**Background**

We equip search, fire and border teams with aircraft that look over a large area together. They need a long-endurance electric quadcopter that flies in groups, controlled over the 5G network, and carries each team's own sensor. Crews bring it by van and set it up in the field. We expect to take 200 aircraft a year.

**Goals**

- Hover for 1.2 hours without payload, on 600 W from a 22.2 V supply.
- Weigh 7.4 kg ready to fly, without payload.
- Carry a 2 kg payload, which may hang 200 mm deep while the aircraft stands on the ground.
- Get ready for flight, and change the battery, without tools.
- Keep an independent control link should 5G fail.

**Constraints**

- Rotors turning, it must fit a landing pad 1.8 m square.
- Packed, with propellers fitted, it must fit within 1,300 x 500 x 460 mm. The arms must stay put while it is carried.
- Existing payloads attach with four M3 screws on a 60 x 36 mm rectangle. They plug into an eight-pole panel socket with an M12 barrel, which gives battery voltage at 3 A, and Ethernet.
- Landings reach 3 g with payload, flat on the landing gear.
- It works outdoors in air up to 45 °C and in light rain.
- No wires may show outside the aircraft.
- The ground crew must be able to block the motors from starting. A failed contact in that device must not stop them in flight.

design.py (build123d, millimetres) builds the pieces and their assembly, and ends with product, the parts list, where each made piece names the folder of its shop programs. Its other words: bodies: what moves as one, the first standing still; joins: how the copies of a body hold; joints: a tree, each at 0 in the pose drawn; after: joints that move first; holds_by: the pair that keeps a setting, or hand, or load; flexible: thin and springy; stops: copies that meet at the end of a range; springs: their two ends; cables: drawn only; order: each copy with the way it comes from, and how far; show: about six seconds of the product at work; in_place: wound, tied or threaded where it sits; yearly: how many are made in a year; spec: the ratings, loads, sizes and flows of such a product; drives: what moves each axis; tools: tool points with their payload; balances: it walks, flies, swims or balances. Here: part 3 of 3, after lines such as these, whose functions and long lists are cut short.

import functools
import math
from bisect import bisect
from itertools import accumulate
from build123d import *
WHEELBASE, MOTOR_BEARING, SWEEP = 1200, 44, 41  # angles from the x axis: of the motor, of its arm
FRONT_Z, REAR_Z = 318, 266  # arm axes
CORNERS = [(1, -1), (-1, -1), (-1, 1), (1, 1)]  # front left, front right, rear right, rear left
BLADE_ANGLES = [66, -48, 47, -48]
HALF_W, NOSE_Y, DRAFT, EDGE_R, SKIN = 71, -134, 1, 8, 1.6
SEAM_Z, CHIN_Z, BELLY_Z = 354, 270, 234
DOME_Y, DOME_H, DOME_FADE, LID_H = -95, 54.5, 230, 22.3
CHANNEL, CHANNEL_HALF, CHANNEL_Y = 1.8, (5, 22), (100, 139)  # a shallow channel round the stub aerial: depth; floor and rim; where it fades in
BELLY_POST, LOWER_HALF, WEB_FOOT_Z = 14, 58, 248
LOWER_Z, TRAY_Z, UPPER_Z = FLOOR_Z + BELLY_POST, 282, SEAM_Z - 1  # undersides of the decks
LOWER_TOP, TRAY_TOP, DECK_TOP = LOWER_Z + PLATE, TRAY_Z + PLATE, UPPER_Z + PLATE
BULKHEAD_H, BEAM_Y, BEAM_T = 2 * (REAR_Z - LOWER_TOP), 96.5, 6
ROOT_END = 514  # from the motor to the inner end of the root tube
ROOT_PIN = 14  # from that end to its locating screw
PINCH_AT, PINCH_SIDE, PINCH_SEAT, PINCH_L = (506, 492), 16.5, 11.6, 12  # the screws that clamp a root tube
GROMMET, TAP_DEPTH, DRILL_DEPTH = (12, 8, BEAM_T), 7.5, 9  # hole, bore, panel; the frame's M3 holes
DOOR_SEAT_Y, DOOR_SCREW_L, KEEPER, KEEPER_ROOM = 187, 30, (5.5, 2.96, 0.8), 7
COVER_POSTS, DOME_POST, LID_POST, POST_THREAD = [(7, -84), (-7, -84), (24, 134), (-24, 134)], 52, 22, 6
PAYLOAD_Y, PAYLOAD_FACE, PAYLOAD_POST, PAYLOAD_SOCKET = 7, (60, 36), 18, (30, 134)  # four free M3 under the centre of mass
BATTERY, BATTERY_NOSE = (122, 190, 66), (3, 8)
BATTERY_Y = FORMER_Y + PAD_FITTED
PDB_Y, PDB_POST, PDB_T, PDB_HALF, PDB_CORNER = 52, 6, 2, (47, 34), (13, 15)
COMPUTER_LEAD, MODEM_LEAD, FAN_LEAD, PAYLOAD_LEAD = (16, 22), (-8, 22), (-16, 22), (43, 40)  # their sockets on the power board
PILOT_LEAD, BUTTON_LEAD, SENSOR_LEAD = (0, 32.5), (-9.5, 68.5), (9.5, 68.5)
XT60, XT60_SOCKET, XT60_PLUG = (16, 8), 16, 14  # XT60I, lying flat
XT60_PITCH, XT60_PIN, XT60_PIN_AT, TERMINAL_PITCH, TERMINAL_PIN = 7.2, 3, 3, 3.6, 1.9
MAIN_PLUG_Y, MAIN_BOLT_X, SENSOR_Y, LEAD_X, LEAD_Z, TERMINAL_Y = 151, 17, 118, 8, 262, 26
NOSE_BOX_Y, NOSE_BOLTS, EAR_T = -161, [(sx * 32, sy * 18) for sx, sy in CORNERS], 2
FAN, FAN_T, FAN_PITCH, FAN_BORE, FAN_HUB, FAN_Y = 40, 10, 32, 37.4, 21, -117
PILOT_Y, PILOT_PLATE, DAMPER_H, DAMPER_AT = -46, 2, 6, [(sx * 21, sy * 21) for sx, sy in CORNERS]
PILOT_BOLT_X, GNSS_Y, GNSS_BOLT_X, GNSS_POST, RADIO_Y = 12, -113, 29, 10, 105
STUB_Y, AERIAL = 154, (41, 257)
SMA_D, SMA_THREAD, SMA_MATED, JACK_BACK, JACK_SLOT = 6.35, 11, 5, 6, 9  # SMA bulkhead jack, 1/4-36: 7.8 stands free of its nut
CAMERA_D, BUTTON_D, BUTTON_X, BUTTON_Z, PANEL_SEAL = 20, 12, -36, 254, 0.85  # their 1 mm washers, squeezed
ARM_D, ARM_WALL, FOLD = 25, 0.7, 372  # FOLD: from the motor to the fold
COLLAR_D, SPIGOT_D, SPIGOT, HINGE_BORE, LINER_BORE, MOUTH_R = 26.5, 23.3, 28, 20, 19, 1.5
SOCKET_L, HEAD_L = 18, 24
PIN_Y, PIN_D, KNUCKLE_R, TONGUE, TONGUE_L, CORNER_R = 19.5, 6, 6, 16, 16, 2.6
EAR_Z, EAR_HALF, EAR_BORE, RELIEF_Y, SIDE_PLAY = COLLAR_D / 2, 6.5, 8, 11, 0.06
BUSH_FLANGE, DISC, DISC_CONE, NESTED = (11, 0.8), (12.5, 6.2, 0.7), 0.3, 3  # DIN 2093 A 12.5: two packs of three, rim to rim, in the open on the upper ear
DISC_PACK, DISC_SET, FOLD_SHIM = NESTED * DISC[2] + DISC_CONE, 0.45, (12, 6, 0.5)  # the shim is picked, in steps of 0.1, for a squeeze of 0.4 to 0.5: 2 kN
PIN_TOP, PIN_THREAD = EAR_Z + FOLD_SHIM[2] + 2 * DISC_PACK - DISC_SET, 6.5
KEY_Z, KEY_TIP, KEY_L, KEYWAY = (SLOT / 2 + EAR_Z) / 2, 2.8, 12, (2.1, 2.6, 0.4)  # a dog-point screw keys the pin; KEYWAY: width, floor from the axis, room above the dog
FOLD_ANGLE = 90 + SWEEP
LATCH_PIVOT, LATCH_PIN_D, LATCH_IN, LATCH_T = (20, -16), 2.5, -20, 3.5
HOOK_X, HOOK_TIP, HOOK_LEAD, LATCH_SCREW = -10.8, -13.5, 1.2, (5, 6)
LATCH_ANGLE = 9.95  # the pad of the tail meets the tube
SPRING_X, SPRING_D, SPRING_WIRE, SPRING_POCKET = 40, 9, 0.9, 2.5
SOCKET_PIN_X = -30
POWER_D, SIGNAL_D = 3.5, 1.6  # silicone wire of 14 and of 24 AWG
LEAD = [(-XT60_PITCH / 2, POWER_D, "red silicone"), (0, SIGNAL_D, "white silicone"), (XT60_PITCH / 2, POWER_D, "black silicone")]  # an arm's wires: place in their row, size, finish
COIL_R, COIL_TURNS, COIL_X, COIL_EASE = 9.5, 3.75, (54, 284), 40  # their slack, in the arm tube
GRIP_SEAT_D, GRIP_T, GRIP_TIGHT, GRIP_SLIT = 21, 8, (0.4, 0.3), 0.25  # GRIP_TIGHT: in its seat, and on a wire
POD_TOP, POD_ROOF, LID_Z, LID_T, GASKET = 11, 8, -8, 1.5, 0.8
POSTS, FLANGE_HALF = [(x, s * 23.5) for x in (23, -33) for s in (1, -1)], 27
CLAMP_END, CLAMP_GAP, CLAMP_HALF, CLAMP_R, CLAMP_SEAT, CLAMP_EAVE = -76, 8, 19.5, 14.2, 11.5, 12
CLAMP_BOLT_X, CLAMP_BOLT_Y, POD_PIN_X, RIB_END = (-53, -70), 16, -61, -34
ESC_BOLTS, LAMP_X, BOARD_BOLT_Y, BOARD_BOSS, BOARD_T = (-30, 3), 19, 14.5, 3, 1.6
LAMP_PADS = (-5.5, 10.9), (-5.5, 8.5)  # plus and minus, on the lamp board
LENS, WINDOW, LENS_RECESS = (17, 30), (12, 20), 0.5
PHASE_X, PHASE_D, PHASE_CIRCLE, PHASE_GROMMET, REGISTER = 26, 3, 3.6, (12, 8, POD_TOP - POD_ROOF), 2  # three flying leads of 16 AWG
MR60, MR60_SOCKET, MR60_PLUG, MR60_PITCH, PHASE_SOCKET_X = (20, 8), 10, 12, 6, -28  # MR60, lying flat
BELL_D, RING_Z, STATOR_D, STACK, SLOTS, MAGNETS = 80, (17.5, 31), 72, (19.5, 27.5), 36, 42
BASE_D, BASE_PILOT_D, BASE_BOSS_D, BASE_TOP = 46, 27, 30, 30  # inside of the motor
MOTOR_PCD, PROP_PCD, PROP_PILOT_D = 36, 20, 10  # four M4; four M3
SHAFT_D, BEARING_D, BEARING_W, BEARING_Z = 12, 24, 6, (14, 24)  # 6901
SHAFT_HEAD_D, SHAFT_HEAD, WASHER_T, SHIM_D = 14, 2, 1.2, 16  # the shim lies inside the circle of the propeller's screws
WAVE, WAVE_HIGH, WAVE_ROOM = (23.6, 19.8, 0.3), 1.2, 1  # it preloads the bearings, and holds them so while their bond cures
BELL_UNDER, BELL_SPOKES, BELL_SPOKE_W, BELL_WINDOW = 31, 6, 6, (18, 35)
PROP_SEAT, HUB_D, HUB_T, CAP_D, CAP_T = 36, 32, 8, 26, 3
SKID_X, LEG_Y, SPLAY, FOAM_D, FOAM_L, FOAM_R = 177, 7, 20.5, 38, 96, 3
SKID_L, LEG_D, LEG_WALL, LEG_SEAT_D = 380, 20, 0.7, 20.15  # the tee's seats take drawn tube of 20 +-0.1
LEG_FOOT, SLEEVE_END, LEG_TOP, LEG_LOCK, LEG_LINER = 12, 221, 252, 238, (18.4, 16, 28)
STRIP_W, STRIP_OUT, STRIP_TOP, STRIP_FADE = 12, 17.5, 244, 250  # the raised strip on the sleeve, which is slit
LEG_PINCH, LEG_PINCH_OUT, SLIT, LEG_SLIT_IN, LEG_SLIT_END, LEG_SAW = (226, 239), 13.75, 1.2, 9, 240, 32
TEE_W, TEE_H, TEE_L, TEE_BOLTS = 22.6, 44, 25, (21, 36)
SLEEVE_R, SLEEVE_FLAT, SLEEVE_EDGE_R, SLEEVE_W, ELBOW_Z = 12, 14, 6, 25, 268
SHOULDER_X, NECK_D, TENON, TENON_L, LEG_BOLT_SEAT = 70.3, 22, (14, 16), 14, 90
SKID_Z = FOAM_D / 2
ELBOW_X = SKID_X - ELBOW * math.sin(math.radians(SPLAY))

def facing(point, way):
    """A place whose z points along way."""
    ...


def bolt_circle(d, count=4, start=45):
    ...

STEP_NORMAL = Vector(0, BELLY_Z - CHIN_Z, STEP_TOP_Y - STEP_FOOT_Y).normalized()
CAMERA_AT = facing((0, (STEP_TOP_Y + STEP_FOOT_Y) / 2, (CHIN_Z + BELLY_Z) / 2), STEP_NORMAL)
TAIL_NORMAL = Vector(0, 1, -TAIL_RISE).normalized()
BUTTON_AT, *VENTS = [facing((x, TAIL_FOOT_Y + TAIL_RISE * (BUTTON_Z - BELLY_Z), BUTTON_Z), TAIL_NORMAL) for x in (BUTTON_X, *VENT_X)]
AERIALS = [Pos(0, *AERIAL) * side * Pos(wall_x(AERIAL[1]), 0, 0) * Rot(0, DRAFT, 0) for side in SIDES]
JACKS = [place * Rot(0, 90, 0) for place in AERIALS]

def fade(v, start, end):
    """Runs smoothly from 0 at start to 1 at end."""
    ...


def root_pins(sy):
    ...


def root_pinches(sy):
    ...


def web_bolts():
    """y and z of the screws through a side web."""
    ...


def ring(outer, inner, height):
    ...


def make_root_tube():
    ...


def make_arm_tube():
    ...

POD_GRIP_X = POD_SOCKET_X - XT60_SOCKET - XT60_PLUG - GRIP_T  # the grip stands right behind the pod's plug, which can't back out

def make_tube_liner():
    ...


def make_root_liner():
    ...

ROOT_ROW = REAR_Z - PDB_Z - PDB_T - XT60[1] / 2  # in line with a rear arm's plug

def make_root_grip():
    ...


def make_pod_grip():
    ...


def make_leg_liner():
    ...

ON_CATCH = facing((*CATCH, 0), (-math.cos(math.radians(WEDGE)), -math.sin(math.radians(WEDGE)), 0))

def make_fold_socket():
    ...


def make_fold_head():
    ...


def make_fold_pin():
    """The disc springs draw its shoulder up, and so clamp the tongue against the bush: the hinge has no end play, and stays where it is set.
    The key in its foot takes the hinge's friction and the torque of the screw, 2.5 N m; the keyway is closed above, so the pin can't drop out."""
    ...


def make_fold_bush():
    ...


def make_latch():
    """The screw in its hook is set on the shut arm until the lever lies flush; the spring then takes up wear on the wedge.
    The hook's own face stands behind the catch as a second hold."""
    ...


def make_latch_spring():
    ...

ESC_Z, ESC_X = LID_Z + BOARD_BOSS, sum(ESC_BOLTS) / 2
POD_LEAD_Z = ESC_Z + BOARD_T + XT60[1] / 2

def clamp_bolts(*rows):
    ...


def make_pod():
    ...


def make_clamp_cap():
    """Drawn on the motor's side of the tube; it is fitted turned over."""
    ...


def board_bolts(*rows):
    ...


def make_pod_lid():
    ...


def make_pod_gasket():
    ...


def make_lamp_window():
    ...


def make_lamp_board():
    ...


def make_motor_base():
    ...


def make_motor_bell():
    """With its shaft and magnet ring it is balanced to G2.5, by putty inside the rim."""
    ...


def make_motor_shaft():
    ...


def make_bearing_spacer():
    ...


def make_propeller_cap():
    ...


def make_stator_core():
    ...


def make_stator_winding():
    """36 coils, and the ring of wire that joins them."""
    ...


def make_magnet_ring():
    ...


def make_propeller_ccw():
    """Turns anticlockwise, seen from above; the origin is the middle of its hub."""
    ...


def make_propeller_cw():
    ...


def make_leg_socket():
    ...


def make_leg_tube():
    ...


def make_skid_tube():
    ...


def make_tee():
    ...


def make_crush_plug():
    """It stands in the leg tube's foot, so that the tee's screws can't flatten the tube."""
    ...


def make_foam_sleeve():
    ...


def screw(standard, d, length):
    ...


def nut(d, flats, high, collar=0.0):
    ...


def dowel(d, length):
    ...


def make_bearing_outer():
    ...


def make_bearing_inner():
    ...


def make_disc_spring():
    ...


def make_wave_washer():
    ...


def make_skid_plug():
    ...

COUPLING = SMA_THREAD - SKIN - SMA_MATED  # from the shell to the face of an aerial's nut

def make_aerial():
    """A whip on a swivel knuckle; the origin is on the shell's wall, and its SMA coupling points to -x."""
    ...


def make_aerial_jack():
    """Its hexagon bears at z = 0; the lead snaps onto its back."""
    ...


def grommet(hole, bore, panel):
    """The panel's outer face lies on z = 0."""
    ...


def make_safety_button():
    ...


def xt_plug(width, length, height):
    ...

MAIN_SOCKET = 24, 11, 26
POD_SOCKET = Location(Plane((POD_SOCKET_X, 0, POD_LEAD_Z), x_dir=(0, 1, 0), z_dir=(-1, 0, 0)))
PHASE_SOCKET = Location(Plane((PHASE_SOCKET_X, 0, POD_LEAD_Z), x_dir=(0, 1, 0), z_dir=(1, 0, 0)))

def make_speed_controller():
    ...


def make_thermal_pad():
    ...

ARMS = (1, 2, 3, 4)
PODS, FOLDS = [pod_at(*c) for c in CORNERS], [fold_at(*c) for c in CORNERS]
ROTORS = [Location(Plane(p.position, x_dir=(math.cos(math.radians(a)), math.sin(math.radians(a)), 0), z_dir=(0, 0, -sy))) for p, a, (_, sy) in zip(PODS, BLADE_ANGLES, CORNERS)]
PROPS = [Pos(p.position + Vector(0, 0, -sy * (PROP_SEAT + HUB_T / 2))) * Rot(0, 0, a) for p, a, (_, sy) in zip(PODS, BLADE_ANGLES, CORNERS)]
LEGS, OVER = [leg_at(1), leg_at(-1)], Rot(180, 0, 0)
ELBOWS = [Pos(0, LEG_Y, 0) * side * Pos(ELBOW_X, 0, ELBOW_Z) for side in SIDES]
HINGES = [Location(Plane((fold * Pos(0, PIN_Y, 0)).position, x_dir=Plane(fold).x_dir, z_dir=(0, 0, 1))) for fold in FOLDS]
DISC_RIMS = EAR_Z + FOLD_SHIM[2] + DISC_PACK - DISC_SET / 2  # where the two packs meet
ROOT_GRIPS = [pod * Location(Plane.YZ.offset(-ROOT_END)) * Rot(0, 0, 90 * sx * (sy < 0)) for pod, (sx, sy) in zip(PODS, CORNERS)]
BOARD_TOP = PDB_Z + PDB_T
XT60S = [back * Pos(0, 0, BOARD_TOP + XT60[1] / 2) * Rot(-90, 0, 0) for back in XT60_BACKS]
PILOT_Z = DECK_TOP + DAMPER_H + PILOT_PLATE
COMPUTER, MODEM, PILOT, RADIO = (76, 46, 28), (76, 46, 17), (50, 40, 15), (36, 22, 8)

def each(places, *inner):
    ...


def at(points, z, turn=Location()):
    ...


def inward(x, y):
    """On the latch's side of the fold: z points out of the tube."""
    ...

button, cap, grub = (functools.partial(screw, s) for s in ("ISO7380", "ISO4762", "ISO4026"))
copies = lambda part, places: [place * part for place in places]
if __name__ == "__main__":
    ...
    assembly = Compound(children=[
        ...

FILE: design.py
        BUTTON_AT * ring(15, BUTTON_D, 1),  # Button seal-1
        BUTTON_AT * Pos(0, 0, PANEL_SEAL) * make_safety_button(),  # Safety button-1
        BUTTON_AT * Pos(0, 0, -SKIN) * OVER * nut(BUTTON_D, 14, 2),  # Button nut-1
        *copies(make_aerial_jack(), each(JACKS, Pos(0, 0, -SKIN))),  # Aerial jack
        *copies(nut(SMA_D, 8, 1.6), JACKS),  # Jack nut
        *copies(make_aerial(), AERIALS),  # Aerial
        *copies(make_leg_socket(), ELBOWS),  # Leg socket
        *copies(cap(5, 50), each(ELBOWS, facing((LEG_BOLT_SEAT - ELBOW_X, 0, 0), (1, 0, 0)))),  # Leg bolt
        *copies(make_leg_tube(), each(LEGS, Location(Plane((0, 0, LEG_FOOT), x_dir=(0, 0, 1), z_dir=(1, 0, 0))))),  # Leg tube
        *copies(make_leg_liner(), each(LEGS, Pos(0, 0, LEG_LOCK) * Rot(0, 0, 90))),  # Leg liner

        *copies(cap(3, PINCH_L), each(LEGS, *[facing((LEG_PINCH_OUT, STRIP_W / 2, t), (0, 1, 0)) for t in LEG_PINCH])),  # Leg lock screw
        *copies(grub(3, 4), each(LEGS, facing((-SLEEVE_R, 0, LEG_LOCK), (-1, 0, 0)))),  # Leg locating screw
        *copies(make_tee(), LEGS),  # Tee
        *copies(make_crush_plug(), LEGS),  # Crush plug
        *copies(button(3, 25), each(LEGS, *[facing((TEE_W / 2, 0, t), (1, 0, 0)) for t in TEE_BOLTS])),  # Tee screw
        *copies(nut(3, 5.5, 2.4), each(LEGS, *[facing((-TEE_W / 2, 0, t), (-1, 0, 0)) for t in TEE_BOLTS])),  # Tee nut
        *copies(make_skid_tube(), [Pos(sx * SKID_X, LEG_Y - SKID_L / 2, SKID_Z) * Rot(0, 0, 90) for sx in (1, -1)]),  # Skid tube
        *copies(make_foam_sleeve(), [facing((sx * SKID_X, LEG_Y + sy * SKID_L / 2, SKID_Z), (0, -sy, 0)) for sx in (1, -1) for sy in (-1, 1)]),  # Foam sleeve
        *copies(make_skid_plug(), [facing((sx * SKID_X, LEG_Y + sy * SKID_L / 2, SKID_Z), (0, sy, 0)) for sx in (1, -1) for sy in (-1, 1)]),  # Skid plug
        *copies(make_root_tube(), each(FOLDS, Pos(FOLD - ROOT_END, 0, 0))),  # Root tube
        *copies(make_root_liner(), each(PODS, Location(Plane.YZ.offset(ROOT_PIN - ROOT_END)) * OVER)),  # Root liner
        *copies(make_root_grip(), ROOT_GRIPS),  # Root grip
        *copies(grub(3, 4), [p for sy, z in ((-1, FRONT_Z), (1, REAR_Z)) for p in at(root_pins(sy), z + BULKHEAD_H / 2)]),  # Root screw
        *copies(cap(3, PINCH_L), [p for sy, z in ((-1, FRONT_Z), (1, REAR_Z)) for p in at(root_pinches(sy), z + PINCH_SEAT)]),  # Root clamp screw
        *copies(make_fold_socket(), FOLDS),  # Fold socket
        *copies(grub(3, 3), each(FOLDS, inward(SOCKET_PIN_X, -HINGE_BORE / 2 - 3))),  # Socket screw
        *copies(make_fold_bush(), HINGES),  # Fold bush
        *copies(make_fold_pin(), HINGES),  # Fold pin
        *copies(screw("ISO4028", 3, KEY_L), each(HINGES, facing((-KEY_TIP - KEY_L, 0, -KEY_Z), (-1, 0, 0)))),  # Pin key
        *copies(ring(*FOLD_SHIM), each(HINGES, Pos(0, 0, EAR_Z))),  # Fold shim
        *copies(make_disc_spring(), each(HINGES, *[Pos(0, 0, DISC_RIMS) * pack * Pos(0, 0, n * DISC[2] - DISC_SET / 6) for pack in (OVER, Location()) for n in range(NESTED)])),  # Disc spring
        *copies(ring(12, 4.3, 1), each(HINGES, Pos(0, 0, PIN_TOP))),  # Fold washer
        *copies(button(4, 6), each(HINGES, Pos(0, 0, PIN_TOP + 1))),  # Fold screw
        *copies(make_fold_head(), FOLDS),  # Fold head
        *copies(make_latch(), FOLDS),  # Latch
        *copies(grub(*LATCH_SCREW), each(FOLDS, ON_CATCH * Pos(0, 0, LATCH_SCREW[1]))),  # Latch screw
        *copies(dowel(LATCH_PIN_D, 20), each(FOLDS, Pos(*LATCH_PIVOT, -10))),  # Latch pin
        *copies(make_latch_spring(), each(FOLDS, inward(SPRING_X, -ARM_D / 2))),  # Latch spring
        *copies(grub(3, 6), each(FOLDS, inward(SPRING_X, -HINGE_BORE / 2 - 6))),  # Spring peg
        *copies(make_arm_tube(), each(FOLDS, Pos(HEAD_L, 0, 0))),  # Arm tube
        *copies(make_tube_liner(), each(PODS, Location(Plane.YZ.offset(POD_PIN_X)))),  # Tube liner
        *copies(make_pod(), PODS),  # Pod
        *copies(grommet(*PHASE_GROMMET), each(PODS, Pos(PHASE_X, 0, POD_TOP))),  # Phase seal
        *copies(xt_plug(*MR60, MR60_PLUG), each(PODS, PHASE_SOCKET * Pos(0, 0, MR60_SOCKET))),  # Phase plug
        *copies(make_pod_grip(), each(PODS, Location(Plane.YZ.offset(POD_GRIP_X)))),  # Pod grip
        *copies(xt_plug(*XT60, XT60_PLUG), each(PODS, POD_SOCKET * Pos(0, 0, XT60_SOCKET))),  # Pod plug
        *copies(make_clamp_cap(), each(PODS, OVER)),  # Clamp cap
        *copies(cap(3, 25), each(PODS, *at(clamp_bolts(CLAMP_BOLT_X[0]), -CLAMP_SEAT, OVER))),  # Clamp screw
        *copies(cap(3, 30), each(PODS, *at(clamp_bolts(CLAMP_BOLT_X[1]), -CLAMP_SEAT, OVER))),  # Clamp bolt
        *copies(nut(3, 5.5, 2.4, 1.6), each(PODS, *at(clamp_bolts(CLAMP_BOLT_X[1]), CLAMP_SEAT))),  # Clamp nut
        *copies(grub(3, 3), each(PODS, Pos(POD_PIN_X, 0, -CLAMP_R) * OVER)),  # Pod locating screw
        *copies(ring(5, 3, POD_ROOF - LID_Z), each(PODS, *at(POSTS, LID_Z))),  # Pod post
        *copies(button(3, 8), each(PODS, *at(POSTS, POD_TOP))),  # Pod screw
        *copies(make_pod_lid(), PODS),  # Pod lid
        *copies(button(3, 6), each(PODS, *at(POSTS, LID_Z - LID_T, OVER))),  # Lid screw
        *copies(make_pod_gasket(), each(PODS, Pos(0, 0, LID_Z))),  # Pod gasket
        *copies(make_lamp_window(), each(PODS, Pos(LAMP_X, 0, LID_Z - LID_T + LENS_RECESS) * OVER)),  # Lamp window
        *copies(make_thermal_pad(), each(PODS, Pos(ESC_X, 0, LID_Z))),  # Thermal pad
        *copies(make_speed_controller(), PODS),  # Speed controller
        *copies(make_lamp_board(), each(PODS, Pos(LAMP_X, 0, ESC_Z + BOARD_T) * OVER)),  # Lamp board
        *copies(button(2.5, 5), each(PODS, *at(board_bolts(*ESC_BOLTS, LAMP_X), ESC_Z + BOARD_T))),  # Board screw
        *copies(make_motor_base(), PODS),  # Motor base
        *copies(button(4, 10), each(PODS, *at(bolt_circle(MOTOR_PCD), POD_ROOF, OVER))),  # Motor screw
        *copies(make_stator_core(), PODS),  # Stator core
        *copies(make_stator_winding(), PODS),  # Stator winding
        *copies(make_bearing_outer(), each(PODS, *[Pos(0, 0, z) for z in BEARING_Z])),  # Bearing outer ring
        *copies(make_bearing_inner(), each(ROTORS, *[Pos(0, 0, z) for z in BEARING_Z])),  # Bearing inner ring
        *copies(make_bearing_spacer(), each(ROTORS, Pos(0, 0, BEARING_Z[0] + BEARING_W))),  # Bearing spacer
        *copies(make_wave_washer(), each(PODS, Pos(0, 0, BEARING_Z[0] + BEARING_W + (WAVE_ROOM - WAVE_HIGH) / 2))),  # Wave washer
        *copies(ring(SHIM_D, SHAFT_D + 0.1, BELL_UNDER - BASE_TOP), each(ROTORS, Pos(0, 0, BASE_TOP))),  # Shim
        *copies(make_motor_shaft(), ROTORS),  # Motor shaft
        *copies(make_motor_bell(), ROTORS),  # Motor bell
        *copies(make_magnet_ring(), ROTORS),  # Magnet ring
        *copies(ring(15, 5.3, WASHER_T), each(ROTORS, Pos(0, 0, BEARING_Z[0] - WASHER_T))),  # Shaft washer
        *copies(button(5, 10), each(ROTORS, Pos(0, 0, BEARING_Z[0] - WASHER_T) * OVER)),  # Shaft screw
        *copies(make_propeller_ccw(), PROPS[0::2]),  # Propeller CCW
        *copies(make_propeller_cw(), PROPS[1::2]),  # Propeller CW
        *copies(make_propeller_cap(), each(ROTORS, Pos(0, 0, PROP_SEAT + HUB_T))),  # Propeller cap
        *copies(button(3, 16), each(ROTORS, *at(bolt_circle(PROP_PCD), PROP_SEAT + HUB_T + CAP_T))),  # Propeller screw
    ])


# ---------------------------------------------------------------- product


def xyz(v):
    return [round(c, 3) for c in v]


def point(place, x, y, z):
    return xyz((place * Pos(x, y, z)).position)


def way(place, x, y, z):
    return xyz((place * Pos(x, y, z)).position - place.position)


def of(name, k, count=1):
    """The copies of a piece that belong to arm or leg k."""
    return [f"{name}-{(k - 1) * count + n + 1}" for n in range(count)]


def made(folder, material, finish):
    return {"folder": folder, "material": material, "finish": finish}


def sold(name, material, finish, grams, threads=None):
    return {"bought": name, "material": material, "finish": finish, "grams": grams, **({"threads": threads} if threads else {})}


def thread(male, d, pitch, z0, z1, points=((0, 0),)):
    return [{"male": male, "d": d, "pitch": pitch, "from": [x, y, z0], "to": [x, y, z1]} for x, y in points]


def post(length, across=6):
    return sold(f"aluminium round spacer M3 x {length}, threaded through, outside {across}", "aluminium", ANODISED if across == 6 else "aluminium",
                round(0.0016 * across ** 2 * length, 1), thread(False, 3, 0.5, 0, length))


def put(copies, direction=None, travel=30):
    return {"put": [copies] if isinstance(copies, str) else copies, **({"from": list(direction), "travel": travel} if direction else {})}


def group(name, *steps):
    return {"group": name, "steps": list(steps)}


def cable(d, finish, corners):
    """A lead along corners (body, point), each rounded to 3.2 diameters."""
    through, points = [], [Vector(p) for _, p in corners]
    for k, (body, _) in enumerate(corners):
        before = (points[max(k, 1)] - points[max(k, 1) - 1]).normalized()
        after = (points[min(k + 1, len(points) - 1)] - points[min(k + 1, len(points) - 1) - 1]).normalized()
        cut = 3.2 * d * math.tan(math.radians(before.get_angle(after)) / 2)
        through += [[body, xyz(points[k] - before * cut), xyz(before)], [body, xyz(points[k] + after * cut), xyz(after)]][:1 + (cut > 0.05)]
    return {"d": d, "finish": finish, "through": through}


def inside(d, finish, *points):
    return cable(d, finish, [("frame", p) for p in points])


UP, DOWN, LEFT, RIGHT, AFT, FORE = (0, 0, 1), (0, 0, -1), (1, 0, 0), (-1, 0, 0), (0, 1, 0), (0, -1, 0)
NAMES = ["front left", "front right", "rear right", "rear left"]
PROPELLERS = ["Propeller CCW-1", "Propeller CW-1", "Propeller CCW-2", "Propeller CW-2"]
SPIN = [sx * -sy for sx, sy in CORNERS]  # +1: anticlockwise from above
STOWED = [spin * (sx * sy * SWEEP - a) % 180 for spin, a, (sx, sy) in zip(SPIN, BLADE_ANGLES, CORNERS)]  # blades in line with the arm
UNDER_TRAY, LOW_PORT, HIGH_PORT, PILOT_PORT = TRAY_Z - 5, TRAY_TOP + 8, UPPER_Z - 8, PILOT_Z + 8
NOSE_FACE, PILOT_FACE, OVER_BLADE = NOSE_BOX_Y + COMPUTER[1] / 2, PILOT_Y - PILOT[1] / 2, TRAY_Z - 5.5


def coil(x, across, hand):
    """A wire in the arm tube, x beyond the fold, on the pod's axes. Its loose turns hold 74 mm of slack; folding draws out 45 at most."""
    start, end = COIL_X
    r = abs(across) + (COIL_R - abs(across)) * fade(min(x - start, end - x), 0, COIL_EASE)
    a = math.acos(2 * across / XT60_PITCH) + hand * 2 * math.pi * COIL_TURNS * (x - end) / (end - start)
    return x - FOLD, r * math.cos(a), r * math.sin(a)


def arm_wire(k, across, d, finish):
    """From plug to plug, through both grips. At the fold the row stands along the hinge's axis, so that its wires bend alike."""
    (sx, sy), pod, grip, arm = CORNERS[k - 1], PODS[k - 1], ROOT_GRIPS[k - 1], f"arm {NAMES[k - 1]}"
    start = [point(XT60S[k - 1], across, 0, XT60_SOCKET + XT60_PLUG)]
    if sy < 0:
        (x, _, z), riser = start[0], sx * 16 - 0.75 * across
        start += [(x, -8, z), (riser, -48, UNDER_TRAY - 1), (riser, -83, UNDER_TRAY - 1), (riser, -83, FRONT_Z + sx * across), point(grip, across, ROOT_ROW, -6.5)]
    through = cable(POWER_D, finish, [("frame", p) for p in start + [point(grip, across, ROOT_ROW, GRIP_T)]])["through"]
    turns = [(arm, coil(x, across, sx), Vector(coil(x + 0.01, across, sx)) - Vector(coil(x - 0.01, across, sx))) for x in range(COIL_X[0], COIL_X[1] + 1, 10)]
    fold = [(body, (x - FOLD, 0, sx * across), Vector(LEFT)) for body, x in (("frame", -SOCKET_L), (arm, HEAD_L))]
    end = [(arm, (x, across, POD_LEAD_Z), Vector(LEFT)) for x in (POD_GRIP_X, POD_GRIP_X + GRIP_T)]
    return {"d": d, "finish": finish, "through": through + [[body, point(pod, *p), way(pod, *along.normalized())] for body, p, along in fold + turns + end]}


def arm_cables(k):
    """The arm's lead, the motor's three flying leads, and the lamp's two."""
    in_pod = lambda d, finish, *points: cable(d, finish, [(f"arm {NAMES[k - 1]}", point(PODS[k - 1], *p)) for p in points])
    board, plug = ESC_Z + BOARD_T, PHASE_SOCKET_X + MR60_SOCKET + MR60_PLUG
    phases = [in_pod(PHASE_D, f"{colour} silicone", (PHASE_X + x, y, STACK[0] - 3), (PHASE_X + x, y, POD_LEAD_Z), (12, pin * MR60_PITCH, POD_LEAD_Z), (plug, pin * MR60_PITCH, POD_LEAD_Z))
              for (x, y), pin, colour in zip(bolt_circle(PHASE_CIRCLE, 3, 0), (0, 1, -1), ("yellow", "red", "black"))]
    lamp = [in_pod(1.1, f"{colour} silicone", (4, -y, board), (4, -y, board + 5), (LAMP_X + x, -y, board + 5), (LAMP_X + x, -y, board)) for (x, y), colour in zip(LAMP_PADS, ("red", "black"))]
    return [arm_wire(k, *wire) for wire in LEAD] + phases + lamp


def arm_steps(k):
    pod, fold, one = PODS[k - 1], FOLDS[k - 1], lambda name: of(name, k)
    up, down, out, back, side = way(pod, *UP), way(pod, *DOWN), way(fold, *LEFT), way(fold, *RIGHT), way(fold, *FORE)
    rings, discs = list(zip(of("Bearing outer ring", k, 2), of("Bearing inner ring", k, 2))), of("Disc spring", k, 2 * NESTED)
    return [
        group(f"outer arm {k}", put(one("Arm tube")), put(one("Fold head"), back, 40), put(one("Spring peg"), side, 10), put(one("Tube liner"), out, 45)),
        group(f"arm {k}", put(one("Root tube")), put(one("Root liner"), back, 35), put(one("Fold socket"), out, 40), put(one("Socket screw"), side, 10),
              {"put": one("Fold bush"), "path": [[0, 0, -6], [20 * c for c in out]]}, put(f"@outer arm {k}", out), put(one("Fold pin"), DOWN, 35), put(one("Pin key"), back, 20),
              put(one("Fold shim"), UP, 10), *[put(disc, UP, 10) for disc in discs[NESTED - 1::-1] + discs[NESTED:]], put(one("Fold washer"), UP, 10), put(one("Fold screw"), UP),
              put(one("Latch spring"), side, 10), put(one("Latch"), side, 15), put(one("Latch pin"), UP), put(one("Latch screw"), way(fold * ON_CATCH, *UP), 10)),
        put(one("Root grip"), out, 130), put(f"@arm {k}", out, 130), put(one("Root screw"), UP, 110), put(of("Root clamp screw", k, 2), UP, 110),
        group(f"rotor {k}", put(one("Motor bell")), put(one("Motor shaft"), up), put(one("Magnet ring"), down), put(one("Shim"), down)),
        group(f"motor {k}", put(one("Motor base")), put(one("Wave washer"), down), put(list(rings[0]), down), put(one("Bearing spacer"), up), put(list(rings[1]), up),
              put(one("Stator core") + one("Stator winding"), up), put(f"@rotor {k}", up), put(one("Shaft washer"), down), put(one("Shaft screw"), down)),
        group(f"lid {k}", put(one("Pod lid")), put(one("Lamp window"), down), put(one("Pod gasket"), up), put(one("Thermal pad"), up),
              put(one("Speed controller"), up), put(one("Lamp board"), up), put(of("Board screw", k, 6), up), {"put": one("Phase plug"), "path": [[8 * c for c in out], [20 * c for c in up]]}),
        group(f"pod {k}", put(one("Pod")), put(of("Pod post", k, 4), down), put(of("Pod screw", k, 4), up), put(one("Phase seal"), up, 15), put(f"@motor {k}", up),
              put(of("Motor screw", k, 4), down), put(f"@lid {k}", down), put(of("Lid screw", k, 4), down), put(one("Pod plug"), back, 50), put(one("Pod grip"), down)),
        put(f"@pod {k}", out, 50), put(one("Clamp cap"), down), put(one("Pod locating screw"), down, 10),
        put(of("Clamp screw", k, 2), down), put(of("Clamp bolt", k, 2), down, 35), put(of("Clamp nut", k, 2), up, 10),
    ]


def propeller_steps(k):
    up = way(PODS[k - 1], *UP)
    return [put(PROPELLERS[k - 1], up), put(of("Propeller cap", k), up), put(of("Propeller screw", k, 4), up)]


def leg_steps(k):
    leg, side = LEGS[k - 1], (LEFT, RIGHT)[k - 1]
    plugs = [put(plug, end) for plug, end in zip(of("Skid plug", k, 2), (FORE, AFT))]
    return [
        put(of("Leg socket", k), side), put(of("Leg bolt", k), side, 60), put(of("Aerial", k), way(JACKS[k - 1], *UP), 10),
        group(f"leg {k}", put(of("Tee", k)), put(of("Crush plug", k), way(leg, *UP), 40), put(of("Leg tube", k), way(leg, *UP), 40), put(of("Leg liner", k), way(leg, *UP), 35),
              put(of("Tee screw", k, 2), way(leg, *LEFT)), put(of("Tee nut", k, 2), way(leg, *RIGHT)),
              put(of("Skid tube", k), AFT, 210), put(of("Foam sleeve", k, 2)[0], FORE, 110), put(of("Foam sleeve", k, 2)[1], AFT, 110), *plugs),
        put(f"@leg {k}", way(leg, *DOWN), 40), put(of("Leg locating screw", k), way(leg, *RIGHT), 10), put(of("Leg lock screw", k, 2), way(leg, *AFT)),
    ]


def arm_joins(k):
    pairs = [("Root tube", "Fold socket", "glue"), ("Root liner", "Root tube", "glue"), ("Fold bush", "Fold socket", "glue"), ("Arm tube", "Fold head", "glue"), ("Latch pin", "Fold head", "glue"),
             ("Tube liner", "Arm tube", "glue"), ("Thermal pad", "Pod lid", "glue"), ("Lamp window", "Pod lid", "glue"), ("Pod gasket", "Pod lid", "glue"),
             ("Stator core", "Motor base", "glue"), ("Motor shaft", "Motor bell", "press"), ("Magnet ring", "Motor bell", "glue"), ("Arm plug", "Arm socket", "press"),
             ("Pod plug", "Speed controller", "press"), ("Phase plug", "Speed controller", "press"), ("Phase seal", "Pod", "snap"), ("Root grip", "Root liner", "press"), ("Pod grip", "Tube liner", "press")]
    locked = [("Shaft screw", 1, "Motor shaft"), ("Propeller screw", 4, "Motor bell"), ("Motor screw", 4, "Motor base"), ("Clamp screw", 2, "Pod"), ("Board screw", 6, "Pod lid"),
              ("Socket screw", 1, "Fold socket"), ("Spring peg", 1, "Fold head"), ("Pod locating screw", 1, "Clamp cap"), ("Fold screw", 1, "Fold pin"), ("Pin key", 1, "Fold socket"), ("Latch screw", 1, "Latch")]
    bulkhead = f"Bulkhead-{1 + (k > 2)}"
    return ([[f"{a}-{k}", f"{b}-{k}", how] for a, b, how in pairs] + [[c, f"{b}-{k}", "glue"] for a, count, b in locked for c in of(a, k, count)]
            + [[c, stand, "glue"] for name in ("Pod screw", "Lid screw") for c, stand in zip(of(name, k, 4), of("Pod post", k, 4))]
            + [[f"Root tube-{k}", bulkhead, "clamp"]] + [[c, bulkhead, "glue"] for c in of("Root screw", k) + of("Root clamp screw", k, 2)]
            + [[f"{NAMES[k - 1].capitalize()} fairing-1", "Shell-1", "glue"], [f"Arm socket-{k}", "Power board-1", "solder"],
               [f"Damper-{k}", "Upper deck-1", "glue"], [f"Damper-{k}", "Pilot plate-1", "glue"], [f"Foam sleeve-{k}", f"Skid tube-{1 + (k > 2)}", "glue"],
               [f"Payload post-{k}", "Lower deck-1", "press"], [f"Board spacer-{k}", "Lower deck-1", "press"], [f"Battery cushion-{k}", "Upper deck-1", "glue"]]
            + [[c, f"Motor base-{k}", "glue"] for c in of("Bearing outer ring", k, 2)])


def side_joins(k):
    web = f"Side web-{k}"
    pairs = [(f"Leg tube-{k}", f"Leg socket-{k}", "clamp"), (f"Lead grommet-{k}", "Bulkhead-2", "snap"), (f"Power terminal-{k}", "Power board-1", "solder"), ("Battery strap-1", web, "tie"),
             (f"Press nut-{k}", "Battery tray-1", "press"), (f"Lid post-{k}", "Upper deck-1", "press"), (f"Door nut-{k}", "Tail bar-1", "press"), (f"Screw keeper-{k}", f"Door screw-{k}", "press")]
    bonded = [(f"{name}-1", web) for name in ("Battery tray", "Upper deck", "Former")] + [(f"{name}-{k}", f"Tee-{k}") for name in ("Skid tube", "Leg tube")] + [(f"Leg liner-{k}", f"Leg tube-{k}")]
    stuck = [(f"Battery pad-{k}", "Former-1")] + [(pad, web) for pad in of("Battery pad", k + 1, 2)]
    locked = [(f"Leg bolt-{k}", "Leg beam-1"), *[(c, f"Leg socket-{k}") for c in of("Leg lock screw", k, 2) + of("Leg locating screw", k)], *zip(of("Tee nut", k, 2), of("Tee screw", k, 2))]
    return [list(p) for p in pairs] + [[a, b, "glue"] for a, b in bonded + stuck + locked]


def belonging(k, pieces):
    return [c for name, count in pieces.items() for c in of(name, k, count)]


ON_ARM = {"Fold head": 1, "Latch pin": 1, "Latch spring": 1, "Spring peg": 1, "Arm tube": 1, "Tube liner": 1, "Pod": 1, "Clamp cap": 1, "Clamp screw": 2,
          "Clamp bolt": 2, "Clamp nut": 2, "Pod locating screw": 1, "Pod post": 4, "Pod screw": 4, "Pod lid": 1, "Lid screw": 4, "Pod gasket": 1, "Lamp window": 1,
          "Thermal pad": 1, "Speed controller": 1, "Lamp board": 1, "Board screw": 6, "Motor base": 1, "Motor screw": 4, "Stator core": 1, "Stator winding": 1, "Bearing outer ring": 2,
          "Wave washer": 1, "Phase seal": 1, "Phase plug": 1, "Pod grip": 1, "Pod plug": 1}
ON_ROTOR = {"Bearing inner ring": 2, "Bearing spacer": 1, "Shim": 1, "Motor shaft": 1, "Motor bell": 1, "Magnet ring": 1, "Shaft washer": 1, "Shaft screw": 1, "Propeller cap": 1, "Propeller screw": 4}
BLACK, ANODISED, CARBON, AL, STRONG_AL = "#1c1d1b paint", "#1c1d1b anodised aluminium", "#1e1f1e plastic", "aluminium 6061-T6", "aluminium 7075-T6"
MOTOR_KIT = "frameless outrunner motor kit 7208, 36N42P, 150 KV, 22.2 V 650 W"
WEB_SCREWS = [of("Web screw", k, len(web_bolts())) for k in (1, 2)]

product = {
    "name": "5G swarm quadcopter",
    "yearly": 200,
    "balances": True,
    "pieces": {
        "Shell": made("shell", "PC-ABS", BLACK),
        "Top cover": made("top_cover", "PC-ABS", BLACK),
        "Tail door": made("tail_door", "PA12", BLACK),
        **{f"{n.capitalize()} fairing": made(f"{n.replace(' ', '_')}_fairing", "PA12", BLACK) for n in NAMES},
        **{n: made(n.lower().replace(" ", "_"), AL, ANODISED) for n in ("Side web", "Lower deck", "Battery tray", "Upper deck", "Former")},
        "Pilot plate": made("pilot_plate", "phenolic laminate", CARBON),
        **{n: made(n.lower().replace(" ", "_"), AL, ANODISED) for n in ("Bulkhead", "Leg beam", "Tail bar", "Leg socket", "Tee", "Pod", "Pod lid", "Clamp cap", "Motor base", "Motor bell", "Propeller cap")},
        **{n: made(n.lower().replace(" ", "_"), STRONG_AL, ANODISED) for n in ("Root tube", "Arm tube", "Leg tube", "Skid tube", "Fold socket", "Fold head")},
        "Latch": made("latch", STRONG_AL, "dark grey anodised aluminium"),
        "Latch spring": made("latch_spring", "stainless steel 304", "stainless steel"),
        "Fold pin": made("fold_pin", "stainless steel 420", "stainless steel"),
        "Fold bush": made("fold_bush", "phosphor bronze", "bronze"),
        "Motor shaft": made("motor_shaft", "stainless steel 303", "stainless steel"),
        **{n: made(n.lower().replace(" ", "_"), AL, "aluminium") for n in ("Bearing spacer", "Tube liner", "Root liner", "Leg liner", "Dome post")},
        **{n: made(n.lower().replace(" ", "_"), "rubber EPDM", "black rubber") for n in ("Root grip", "Pod grip")},
        "Crush plug": made("crush_plug", "PA12", "black plastic"),
        "Foam sleeve": made("foam_sleeve", "foam", "#1f201e foam"),
        "Battery pad": made("battery_pad", "foam", "black foam"),
        "Battery cushion": made("battery_cushion", "foam", "black foam"),
        "Cover gasket": made("cover_gasket", "foam", "black foam"),
        "Pod gasket": made("pod_gasket", "silicone", "black rubber"),
        "Lamp window": made("lamp_window", "acrylic", "#a8642c plastic"),
        "Power board": made("power_board", "FR4", "green plastic"),
        "Lamp board": made("lamp_board", "FR4", "white plastic"),
        "Propeller CCW": sold("carbon propeller 28 x 9.2, anticlockwise, 10 mm bore, four holes on 20", "carbon fibre", CARBON, 80),
        "Propeller CW": sold("carbon propeller 28 x 9.2, clockwise, 10 mm bore, four holes on 20", "carbon fibre", CARBON, 80),
        "Stator core": sold(MOTOR_KIT, "electrical steel", "dark grey paint", 90),
        "Stator winding": sold(MOTOR_KIT, "copper", "copper", 45),
        "Magnet ring": sold(MOTOR_KIT, "steel", "blackened steel", 59),
        "Bearing outer ring": {"bought": "BEARING 6901"},
        "Bearing inner ring": {"bought": "BEARING 6901"},
        "Shim": sold(f"precision shim ring {SHAFT_D} x {SHIM_D} x 1", "stainless steel", "stainless steel", 0.7),
        "Shaft washer": sold("large washer DIN 9021 5.3 x 15 x 1.2", "stainless steel", "stainless steel", 1.5),
        "Wave washer": {**sold(f"wave washer for a 24 mm bearing, {WAVE[0]} x {WAVE[1]} x {WAVE[2]}, 35 N", "spring steel", "blackened steel", 0.3), "flexible": True},
        "Disc spring": {**sold("disc spring DIN 2093 A, 12.5 x 6.2 x 0.7, 660 N", "stainless spring steel", "blackened steel", 0.5), "flexible": True},
        "Fold shim": sold("shim ring DIN 988 {1} x {0} x {2}".format(*FOLD_SHIM), "stainless steel", "blackened steel", 0.3),
        "Pin key": sold(f"set screw with dog point ISO 4028 M3 x {KEY_L}", "steel", "blackened steel", 0.5, thread(True, 3, 0.5, 0, 1.8 - KEY_L)),
        "Fold washer": sold("large washer DIN 9021 4.3 x 12 x 1", "stainless steel", "blackened steel", 0.8),
        "Speed controller": sold("sensorless brushless speed controller 40 A 6S with 5 V lamp output, XT60I and MR60 sockets, coated board", "FR4", "#20402a plastic", 27),
        "Phase plug": sold("MR60 cable plug, keyed, three poles, 30 A, 60 A peak", "PA6", "yellow plastic", 4),
        "Payload socket": sold("sealed panel socket, 8 poles of 2 A: two pairs for 24 V 4 A, four for Ethernet, M12 barrel", "brass", "black plastic", 6, thread(True, BUTTON_D, 0.75, 0, -12)),
        "Fan": sold("axial fan 40 x 40 x 10, 24 V 1.2 W, 11 m3/h", "PBT", "black plastic", 15),
        "Battery strap": sold("hook-and-loop cinch strap 20 mm, 300 N", "fabric", "black fabric", 7),
        "Screw keeper": sold("retaining washer for captive screws M3, 5.5 x 0.8", "PA6", "white plastic", 0.02),
        "Thermal pad": sold("thermal gap pad 26 x 22 x 2", "silicone", "grey rubber", 2.5),
        "Battery": sold("semi-solid lithium battery 6S 22.2 V 44 Ah, 130 A peak, with 150 A fuse, protection board and thermistor", "lithium cells", "#3a4a5e plastic", 3300),
        "Battery plug": sold("anti-spark battery plug, keyed, 90 A, 150 A peak", "PA6", "yellow plastic", 12),
        "Main socket": sold("anti-spark battery socket with flange, keyed, 90 A, 150 A peak", "PA6", "yellow plastic", 14),
        "Arm socket": sold("XT60I right-angle board socket 60 A with signal pin", "PA6", "yellow plastic", 3.5),
        **dict.fromkeys(("Arm plug", "Pod plug"), sold("XT60I cable plug 60 A with signal pin", "PA6", "yellow plastic", 4)),
        "Power terminal": sold("screw terminal for boards, 130 A", "brass", "tin", 7),
        "Current sensor": sold("Hall current sensor 150 A, 5 V, adhesive base", "PBT", "blue plastic", 9),
        "Mission computer": sold("mission computer 9 to 36 V 8 W in a finned case with fan", "aluminium", "dark grey anodised aluminium", 150),
        "5G terminal": sold("airborne 5G terminal 9 to 36 V 6 W, M.2 module in a finned case", "aluminium", "aluminium", 95, thread(False, 3, 0.5, 0, 6, NOSE_BOLTS)),
        "Flight controller": sold("flight controller 5 V 2.5 W, three inertial units, two barometers", "aluminium", "#c8641e anodised aluminium", 45,
                                  thread(False, 3, 0.5, 0, 6, [(PILOT_BOLT_X, 0), (-PILOT_BOLT_X, 0)])),
        "GNSS receiver": sold("satellite receiver with compass, 5 V 0.5 W", "ABS", "white plastic", 32),
        "Backup radio": sold("remote control receiver 2.4 GHz, 5 V 0.4 W", "ABS", "dark grey plastic", 9),
        **{name: {**sold("rubber grommet for a {0} mm hole, {0} x {1}, {2} mm panel".format(*size), "rubber", "black rubber", grams), "flexible": True}
           for name, size, grams in (("Lead grommet", GROMMET, 1.2), ("Phase seal", PHASE_GROMMET, 0.8))},
        "Damper": sold("self-adhesive gel damper 9 x 6", "rubber", "blue rubber", 0.5),
        "Camera": sold("pilot's camera 5 V 1 W, M20 barrel", "aluminium", "black plastic", 14, thread(True, CAMERA_D, 1, 0, -18)),
        "Camera seal": sold("flat sealing washer 20 x 27 x 1, EPDM", "rubber EPDM", "black rubber", 0.3),
        "Camera nut": sold("lock nut M20 x 1", "PA6", "black plastic", 0.7, thread(False, CAMERA_D, 1, 0, 3)),
        "Safety button": sold("lit latching safety button 12 mm, 5 V, sealed, gold break contact", "aluminium", "black plastic", 4, thread(True, BUTTON_D, 0.75, 0, -14)),
        **dict.fromkeys(("Button seal", "Payload seal"), sold("flat sealing washer 12 x 15 x 1, EPDM", "rubber EPDM", "black rubber", 0.1)),
        **dict.fromkeys(("Button nut", "Payload nut"), sold("panel nut M12 x 0.75", "brass", "nickel", 1, thread(False, BUTTON_D, 0.75, 0, 2))),
        "Stub aerial": sold("stub aerial 2.4 GHz, M6 stud", "TPU", "black plastic", 2, thread(True, 6, 1, 0, -7)),
        "Stub nut": {"bought": "ISO4035 M6"},
        "Aerial": sold("5G whip aerial 160 mm, swivel knuckle, SMA plug", "TPU", "black plastic", 16,
                       [{"male": False, "d": SMA_D, "pitch": 0.706, "from": [COUPLING, 0, 0], "to": [COUPLING + SMA_MATED, 0, 0]}]),
        "Aerial jack": sold("SMA bulkhead jack to MMCX, 11 mm thread", "brass", "gold", 2.5, thread(True, SMA_D, 0.706, 0, SMA_THREAD)),
        "Jack nut": sold("SMA panel nut 1/4-36", "brass", "black nickel", 0.3, thread(False, SMA_D, 0.706, 0, 1.6)),
        "Skid plug": sold("tube end plug or cap, ribbed rubber plug for tube dia. 20 x 0.7", "rubber EPDM", "#3a3b3a rubber", 1.5),
        "Door screw": sold(f"knurled captive thumb screw M3 x {DOOR_SCREW_L}, with collar, head 12 x 7.5", "steel", "blackened steel", 4.8, thread(True, 3, 0.5, 0, -DOOR_SCREW_L)),
        "Belly post": post(BELLY_POST), "GNSS post": post(GNSS_POST), "Pod post": post(POD_ROOF - LID_Z, 5),

        **{name: {"bought": size} for size, names in {
            "ISO7380 M2.5x5": ["Board screw"], "TAPPING 4.2x9.5": ["Fan screw"], f"ISO2338 {LATCH_PIN_D}x20": ["Latch pin"],
            "ISO7380 M3x6": ["Deck screw", "Computer screw", "Terminal screw", "Controller screw", "Belly screw", "Post screw", "GNSS screw", "Lid screw", "Power board screw"],
            "ISO7380 M3x8": ["Web screw", "Pod screw", "Floor screw"], "ISO7380 M3x10": ["Main socket screw"], f"ISO4762 M3x{PINCH_L}": ["Root clamp screw"],
            "ISO7380 M4x10": ["Motor screw"], "ISO7380 M5x10": ["Shaft screw"], "ISO4762 M3x25": ["Clamp screw"], "ISO4762 M3x30": ["Clamp bolt"],
            "ISO4026 M3x3": ["Socket screw", "Pod locating screw"], "ISO4026 M3x4": ["Root screw", "Leg locating screw"], "ISO4026 M3x6": ["Spring peg"], "ISO10511 M3": ["Clamp nut"],
            f"STANDOFF M3x{PDB_POST}": ["Board spacer"], f"STANDOFF M3x{PAYLOAD_POST}": ["Payload post"], f"STANDOFF M3x{LID_POST}": ["Lid post"],
            "ISO4026 M{}x{}".format(*LATCH_SCREW): ["Latch screw"], "ISO4032 M3": ["Tee nut"], "CLINCH M3": ["Press nut", "Door nut"]}.items() for name in names},
        **{name: {"bought": size, "finish": "blackened steel"} for name, size in {
            "Cover screw": "ISO7380 M3x6", "Propeller screw": "ISO7380 M3x16", "Tee screw": "ISO7380 M3x25", "Leg lock screw": f"ISO4762 M3x{PINCH_L}", "Leg bolt": "ISO4762 M5x50",
            "Fold screw": "ISO7380 M4x6"}.items()},
    },
    "bodies": {
        "frame": ["Shell-1"],
        **{f"arm {n}": belonging(k, ON_ARM) for k, n in zip(ARMS, NAMES)},
        **{f"latch {n}": of("Latch", k) + of("Latch screw", k) for k, n in zip(ARMS, NAMES)},
        **{f"rotor {n}": belonging(k, ON_ROTOR) + [PROPELLERS[k - 1]] for k, n in zip(ARMS, NAMES)},
    },
    # The set screws in the tubes are shear pins: each stands in a hole of its tube and presses on nothing
    "joins": [j for k in ARMS for j in arm_joins(k)] + [j for k in (1, 2) for j in side_joins(k)] + [[f"Skid plug-{k}", f"Skid tube-{1 + (k > 2)}", "press"] for k in ARMS]
    + [["Backup radio-1", "Upper deck-1", "glue"], ["Current sensor-1", "Lower deck-1", "glue"], ["Cover gasket-1", "Shell-1", "glue"], ["Battery plug-1", "Main socket-1", "press"]]
    + [["Former-1", "Battery tray-1", "glue"], ["Former-1", "Upper deck-1", "glue"], ["Leg beam-1", "Battery tray-1", "glue"]],
    # The latch wedges an arm open; the friction of its sprung hinge, 2.3 N m, keeps it folded.
    # The fold pin, its bush and both faces of the tongue go together with friction-hinge grease; the latch's wedge stays dry
    "joints": [j for k, n, pod, fold in zip(ARMS, NAMES, PODS, FOLDS) for j in (
        {"name": f"fold {n}", "type": "hinge", "on": "frame", "moves": f"arm {n}", "at": point(fold, 0, PIN_Y, 0), "axis": way(fold, *UP), "range": [0, FOLD_ANGLE],
         "after": {f"latch {n}": LATCH_ANGLE, f"rotor {n}": STOWED[k - 1]}, "holds_by": [f"Latch screw-{k}", f"Fold socket-{k}"]},
        {"name": f"latch {n}", "type": "hinge", "on": f"arm {n}", "moves": f"latch {n}", "at": point(fold, *LATCH_PIVOT, 0), "axis": way(fold, *UP), "range": [0, LATCH_ANGLE]},
        {"name": f"rotor {n}", "type": "hinge", "on": f"arm {n}", "moves": f"rotor {n}", "at": point(pod, 0, 0, sum(STACK) / 2), "axis": [0, 0, SPIN[k - 1]]})],
    "stops": [s for k, n in zip(ARMS, NAMES) for s in (
        {"joint": f"fold {n}", "at": 0, "between": [f"Fold head-{k}", f"Fold socket-{k}"]}, {"joint": f"fold {n}", "at": FOLD_ANGLE, "between": [f"Fold head-{k}", f"Fold socket-{k}"]},
        {"joint": f"latch {n}", "at": 0, "between": [f"Latch screw-{k}", f"Fold socket-{k}"]}, {"joint": f"latch {n}", "at": LATCH_ANGLE, "between": [f"Latch-{k}", f"Arm tube-{k}"]})],
    "springs": [{"copy": f"Latch spring-{k}", "from": [f"arm {n}", point(fold, SPRING_X, -ARM_D / 2, 0)], "to": [f"latch {n}", point(fold, SPRING_X, LATCH_IN - SPRING_POCKET, 0)]}
                for k, n, fold in zip(ARMS, NAMES, FOLDS)],
    # Direct drive. 150 KV gives 0.064 N m an ampere: 1.0 N m at 16 A, 1.7 N m at 27 A; 2700 rpm under load from 22.2 V.
    "drives": [{"joint": f"rotor {n}", "by": [f"Stator core-{k}", f"Magnet ring-{k}"], "rated": 1.0, "peak": 1.7, "speed": 2700 * 6, "brake": False} for k, n in zip(ARMS, NAMES)],
    "tools": [{"on": "Payload post-1", "at": [0, PAYLOAD_Y, LOWER_TOP - PAYLOAD_POST], "payload_kg": 2}],
    # Rails. 22.2 V from the battery, 32 A in hover and 115 A at peak: 10 AWG leads, anti-spark plug, Hall sensor, terminals, power board.
    # 22.2 V, 29 A peak to each 40 A speed controller: two silicone wires of 14 AWG and a signal wire, an XT60I at each end; three flying leads and an MR60 to its motor; 5 V, 0.2 A to its lamp board.
    # 22.2 V, fused 2 A each, to the mission computer and the 5G terminal, which Ethernet joins; two coaxial leads to the whip aerials; the camera hangs on the computer.
    # 22.2 V, 3 A, fused 4 A, on two contacts a pole, and Ethernet from the computer to the payload socket; 22.2 V, fused 0.5 A, to the fan.
    # 5 V, two fused regulators of 1 A, to the flight controller; its lead also carries the four motor signals, the current reading, the state of the safety button and the armed line.
    # The flight controller feeds the satellite receiver and the backup radio, and talks to the computer. No encoders or brakes: the controllers are sensorless.
    # Stop: pressed, the button opens a gate on the power board, which holds all four motor signals low, and the flight controller can't arm. Once it is armed, the board locks the button out,
    # so that no open contact stops the motors in flight; the backup radio's stop switch then disarms it. The battery plug isolates everything.
    "cables": [c for k in ARMS for c in arm_cables(k)]
    + [c for sx, finish in ((1, "red silicone"), (-1, "black silicone")) for c in (
        inside(5.5, finish, (sx * 6, BATTERY_Y + BATTERY[1], 328), (sx * 6, MAIN_PLUG_Y, 328), (sx * 6, MAIN_PLUG_Y, TRAY_Z + 23)),
        inside(5.5, finish, (sx * LEAD_X, MAIN_PLUG_Y - MAIN_SOCKET[1] / 2, LEAD_Z), (sx * LEAD_X, PDB_Y + TERMINAL_Y + 3, LEAD_Z)),
        inside(1.8, "black rubber", point(JACKS[sx < 0], 0, 0, -SKIN - JACK_BACK), (sx * 54, *AERIAL), (sx * 54, AERIAL[0], 271), (sx * 54, 26, 271), (sx * 35, 26, 271), (sx * 35, -10, 271),
               (sx * 35, -40, UNDER_TRAY), (sx * 35, -118, UNDER_TRAY), (sx * 35, -118, HIGH_PORT), (sx * 35, NOSE_FACE, HIGH_PORT)))]
    + [inside(3, "black rubber", (*COMPUTER_LEAD, BOARD_TOP), (*COMPUTER_LEAD, 271), (29, -6, 271), (29, -40, UNDER_TRAY), (29, -72, UNDER_TRAY), (29, -100, LOW_PORT), (29, NOSE_FACE, LOW_PORT)),
       inside(3, "black rubber", (*MODEM_LEAD, BOARD_TOP), (*MODEM_LEAD, 271), (-8, -6, 271), (-9, -24, UNDER_TRAY), (-9, -78, UNDER_TRAY), (-9, -78, HIGH_PORT), (-9, NOSE_FACE, HIGH_PORT)),
       inside(4, "grey rubber", (8, PILOT_LEAD[1], BOARD_TOP), (8, PILOT_LEAD[1], 271), (8, -6, 271), (9, -24, UNDER_TRAY), (9, -88, UNDER_TRAY),
              (9, -88, 310), (19, -88, 340), (19, -88, PILOT_PORT), (19, PILOT_FACE, PILOT_PORT)),
       inside(3.5, "blue rubber", (-24, NOSE_FACE, LOW_PORT), (-24, -123, LOW_PORT), (-24, -123, HIGH_PORT), (-24, NOSE_FACE, HIGH_PORT)),
       inside(2.5, "grey rubber", (-13, NOSE_FACE, LOW_PORT), (-13, -91, LOW_PORT), (-13, -91, 310), (-19, -88, 335), (-19, -88, PILOT_PORT), (-19, PILOT_FACE, PILOT_PORT)),
       inside(1.6, "black rubber", (*FAN_LEAD, BOARD_TOP), (*FAN_LEAD, 271), (-27, -6, 271), (-27, -40, UNDER_TRAY), (-27, FAN_Y, UNDER_TRAY), (-FAN / 2, FAN_Y, UNDER_TRAY)),
       inside(3, "blue rubber", (23, NOSE_FACE, LOW_PORT), (23, -100, LOW_PORT), (23, -72, UNDER_TRAY), (23, -10, OVER_BLADE), (17, 60, OVER_BLADE), (17, 108, OVER_BLADE),
              (PAYLOAD_SOCKET[0] - 2, PAYLOAD_SOCKET[1], OVER_BLADE), (PAYLOAD_SOCKET[0] - 2, PAYLOAD_SOCKET[1], BELLY_Z + 12 - PANEL_SEAL)),
       inside(3, "black rubber", (*PAYLOAD_LEAD, BOARD_TOP), (*PAYLOAD_LEAD, OVER_BLADE), (23, 80, OVER_BLADE), (23, 108, OVER_BLADE), (PAYLOAD_SOCKET[0] + 3, PAYLOAD_SOCKET[1], OVER_BLADE),
              (PAYLOAD_SOCKET[0] + 3, PAYLOAD_SOCKET[1], BELLY_Z + 12 - PANEL_SEAL)),
       inside(2.4, "black rubber", point(CAMERA_AT, 0, 0, PANEL_SEAL - 18), point(CAMERA_AT, 0, 0, -21.4), (0, point(CAMERA_AT, 0, 0, -21.4)[1], 279), (0, -76, 279), (0, -104, LOW_PORT), (0, NOSE_FACE, LOW_PORT)),
       inside(2.5, "grey rubber", (0, GNSS_Y + 25, PILOT_PORT), (0, PILOT_FACE, PILOT_PORT)),
       *[inside(1.2, f"{colour} silicone", (x, RADIO_Y - RADIO[1] / 2, DECK_TOP + 4), (x, 10, DECK_TOP + 4), (x, -12, PILOT_PORT), (x, PILOT_FACE + PILOT[1], PILOT_PORT))
         for x, colour in ((-1.4, "black"), (0, "red"), (1.4, "white"))],
       # The stub aerial's lead has a loop, so that the cover can be laid aside.
       inside(1.4, "black rubber", (0, STUB_Y, SEAM_Z + LID_H - CHANNEL - 7), *[(x, y, DECK_TOP + 4) for x, y in ((0, STUB_Y), (50, STUB_Y), (50, 124), (0, 124), (0, RADIO_Y + RADIO[1] / 2))]),
       inside(1.6, "white silicone", point(BUTTON_AT, 0, 0, PANEL_SEAL - 14), point(BUTTON_AT, 0, 0, -21), (BUTTON_X, 130, OVER_BLADE),
              (BUTTON_LEAD[0], 104, OVER_BLADE), (*BUTTON_LEAD, OVER_BLADE), (*BUTTON_LEAD, BOARD_TOP)),
       inside(1.6, "white silicone", (SENSOR_LEAD[0], SENSOR_Y, LOWER_TOP + 22), (SENSOR_LEAD[0], SENSOR_Y, 279), (*SENSOR_LEAD, 279), (*SENSOR_LEAD, BOARD_TOP))],
    # Each arm's lead is plugged into the power board first and takes its root grip; the arm, hinged and set on the bench, is threaded over it.
    # A motor's leads go through their seal before the phase plug is soldered on; it is mated in view, with the lid held beside the pod.
    "order": [
        group("lower deck", put("Lower deck-1"), put(of("Board spacer", 1, 4), DOWN), put(of("Payload post", 1, 4), UP), put(of("Belly post", 1, 6), DOWN), put(of("Deck screw", 1, 6), UP),
              group("power board", put("Power board-1"), put(of("Arm socket", 1, 4), UP), put(of("Power terminal", 1, 2), UP)), put("@power board", UP), put(of("Power board screw", 1, 4), UP),
              *[put(f"Arm plug-{k}", way(place, *UP), 20) for k, place in zip(ARMS, XT60S)], put("Current sensor-1", UP)),
        group("tray", put("Battery tray-1"), put(of("Press nut", 1, 2), DOWN, 10), put("Mission computer-1", UP), put(of("Computer screw", 1, 2), UP), put("Fan-1", DOWN), put(of("Fan screw", 1, 4), UP)),
        group("pilot", put("Pilot plate-1"), put("Flight controller-1", UP), put(of("Controller screw", 1, 2), DOWN)),
        group("upper deck", put("Upper deck-1"), put(of("Lid post", 1, 2), DOWN), put(of("GNSS post", 1, 2) + of("Dome post", 1, 2), UP), put(of("Post screw", 1, 4), DOWN),
              put("GNSS receiver-1", UP), put(of("GNSS screw", 1, 2), UP), put("5G terminal-1", DOWN), put(of("Terminal screw", 1, 4), UP),
              put(of("Damper", 1, 4), UP), put("@pilot", UP), put("Backup radio-1", UP), put(of("Battery cushion", 1, 4), DOWN)),
        group("decks", put("@tray"), put("Former-1", UP), put(of("Battery pad", 1, 2), AFT), put("@upper deck", UP)),
        group("tail bar", put("Tail bar-1"), put(of("Door nut", 1, 2), FORE, 10), put("Main socket-1", FORE), put(of("Main socket screw", 1, 2), FORE)),
        group("right web", put("Side web-2"), put(of("Battery pad", 3, 2), LEFT)),
        group("rear bulkhead", put("Bulkhead-2"), put(of("Lead grommet", 1, 2), AFT, 15)),
        group("frame", put("Side web-1"), put(of("Battery pad", 2, 2), RIGHT), put("@decks", RIGHT, 140), put("Bulkhead-1", RIGHT, 130), put(WEB_SCREWS[0][:4], LEFT),
              put("@rear bulkhead", DOWN, 50), put(WEB_SCREWS[0][4:8], LEFT), put("Leg beam-1", DOWN, 50), put(WEB_SCREWS[0][8:10], LEFT),
              {"put": ["@tail bar"], "path": [[0, 0, -3], [0, 60, 0]]}, put(WEB_SCREWS[0][10], LEFT), put("@right web", RIGHT), put(WEB_SCREWS[1], RIGHT),
              put("@lower deck", DOWN, 50), put(of("Floor screw", 1, 8), DOWN)),
        put("Shell-1"), put("Camera seal-1", xyz(STEP_NORMAL)), put("Camera-1", xyz(STEP_NORMAL)), put("Camera nut-1", xyz(-STEP_NORMAL), 20), put("Button seal-1", xyz(TAIL_NORMAL)),
        put("Safety button-1", xyz(TAIL_NORMAL)), put("Button nut-1", xyz(-TAIL_NORMAL), 20), put("Payload seal-1", DOWN), put("Payload socket-1", DOWN), put("Payload nut-1", UP, 20),
        *[step for k, jack in zip((1, 2), JACKS) for step in (put(f"Aerial jack-{k}", way(jack, *DOWN), 20), put(f"Jack nut-{k}", way(jack, *UP), 15))],
        put("@frame", UP, 130), put(of("Belly screw", 1, 6), DOWN), *leg_steps(1), *leg_steps(2),
        *[put(f"{n.capitalize()} fairing-1", (sx, 0, 0)) for n, (sx, _) in zip(NAMES, CORNERS)],
        *[step for k in ARMS for step in arm_steps(k)],
        group("cover", put("Top cover-1"), put("Stub aerial-1", UP), put("Stub nut-1", DOWN)),
        put("Cover gasket-1", UP), put("@cover", UP, 60), put(of("Cover screw", 1, 4), UP),
        put("Battery-1", AFT, 260), {"put": ["Battery strap-1"], "in_place": "tied"}, {"put": ["Battery plug-1"], "path": [[0, 0, 8], [0, 60, 0]]},
        group("door", put("Tail door-1"), put(of("Door screw", 1, 2), AFT, 40), put(of("Screw keeper", 1, 2), FORE, 20)), put("@door", AFT, 70),
        *[step for k in ARMS for step in propeller_steps(k)],
    ],
    "show": [
        {"move": {f"rotor {n}": 2880 + a for n, a in zip(NAMES, STOWED)}, "seconds": 3.5, "steady": True},
        {"move": {f"latch {n}": LATCH_ANGLE for n in NAMES}, "seconds": 0.3},
        {"move": {f"fold {n}": FOLD_ANGLE for n in NAMES}, "seconds": 1.3},
        {"move": {f"fold {n}": 0 for n in NAMES}, "seconds": 1.3},
        {"move": {f"latch {n}": 0 for n in NAMES}, "seconds": 0.3},
    ],
    "spec": {"grams": 7400, "volts": 22.2, "watts": 600, "run_hours": 1.2,
             "loads": [{"on": f"Pod-{k}", "newtons": 47, "way": [0, 0, 1], "at": point(pod, 0, 0, POD_TOP)} for k, pod in zip(ARMS, PODS)]},
}
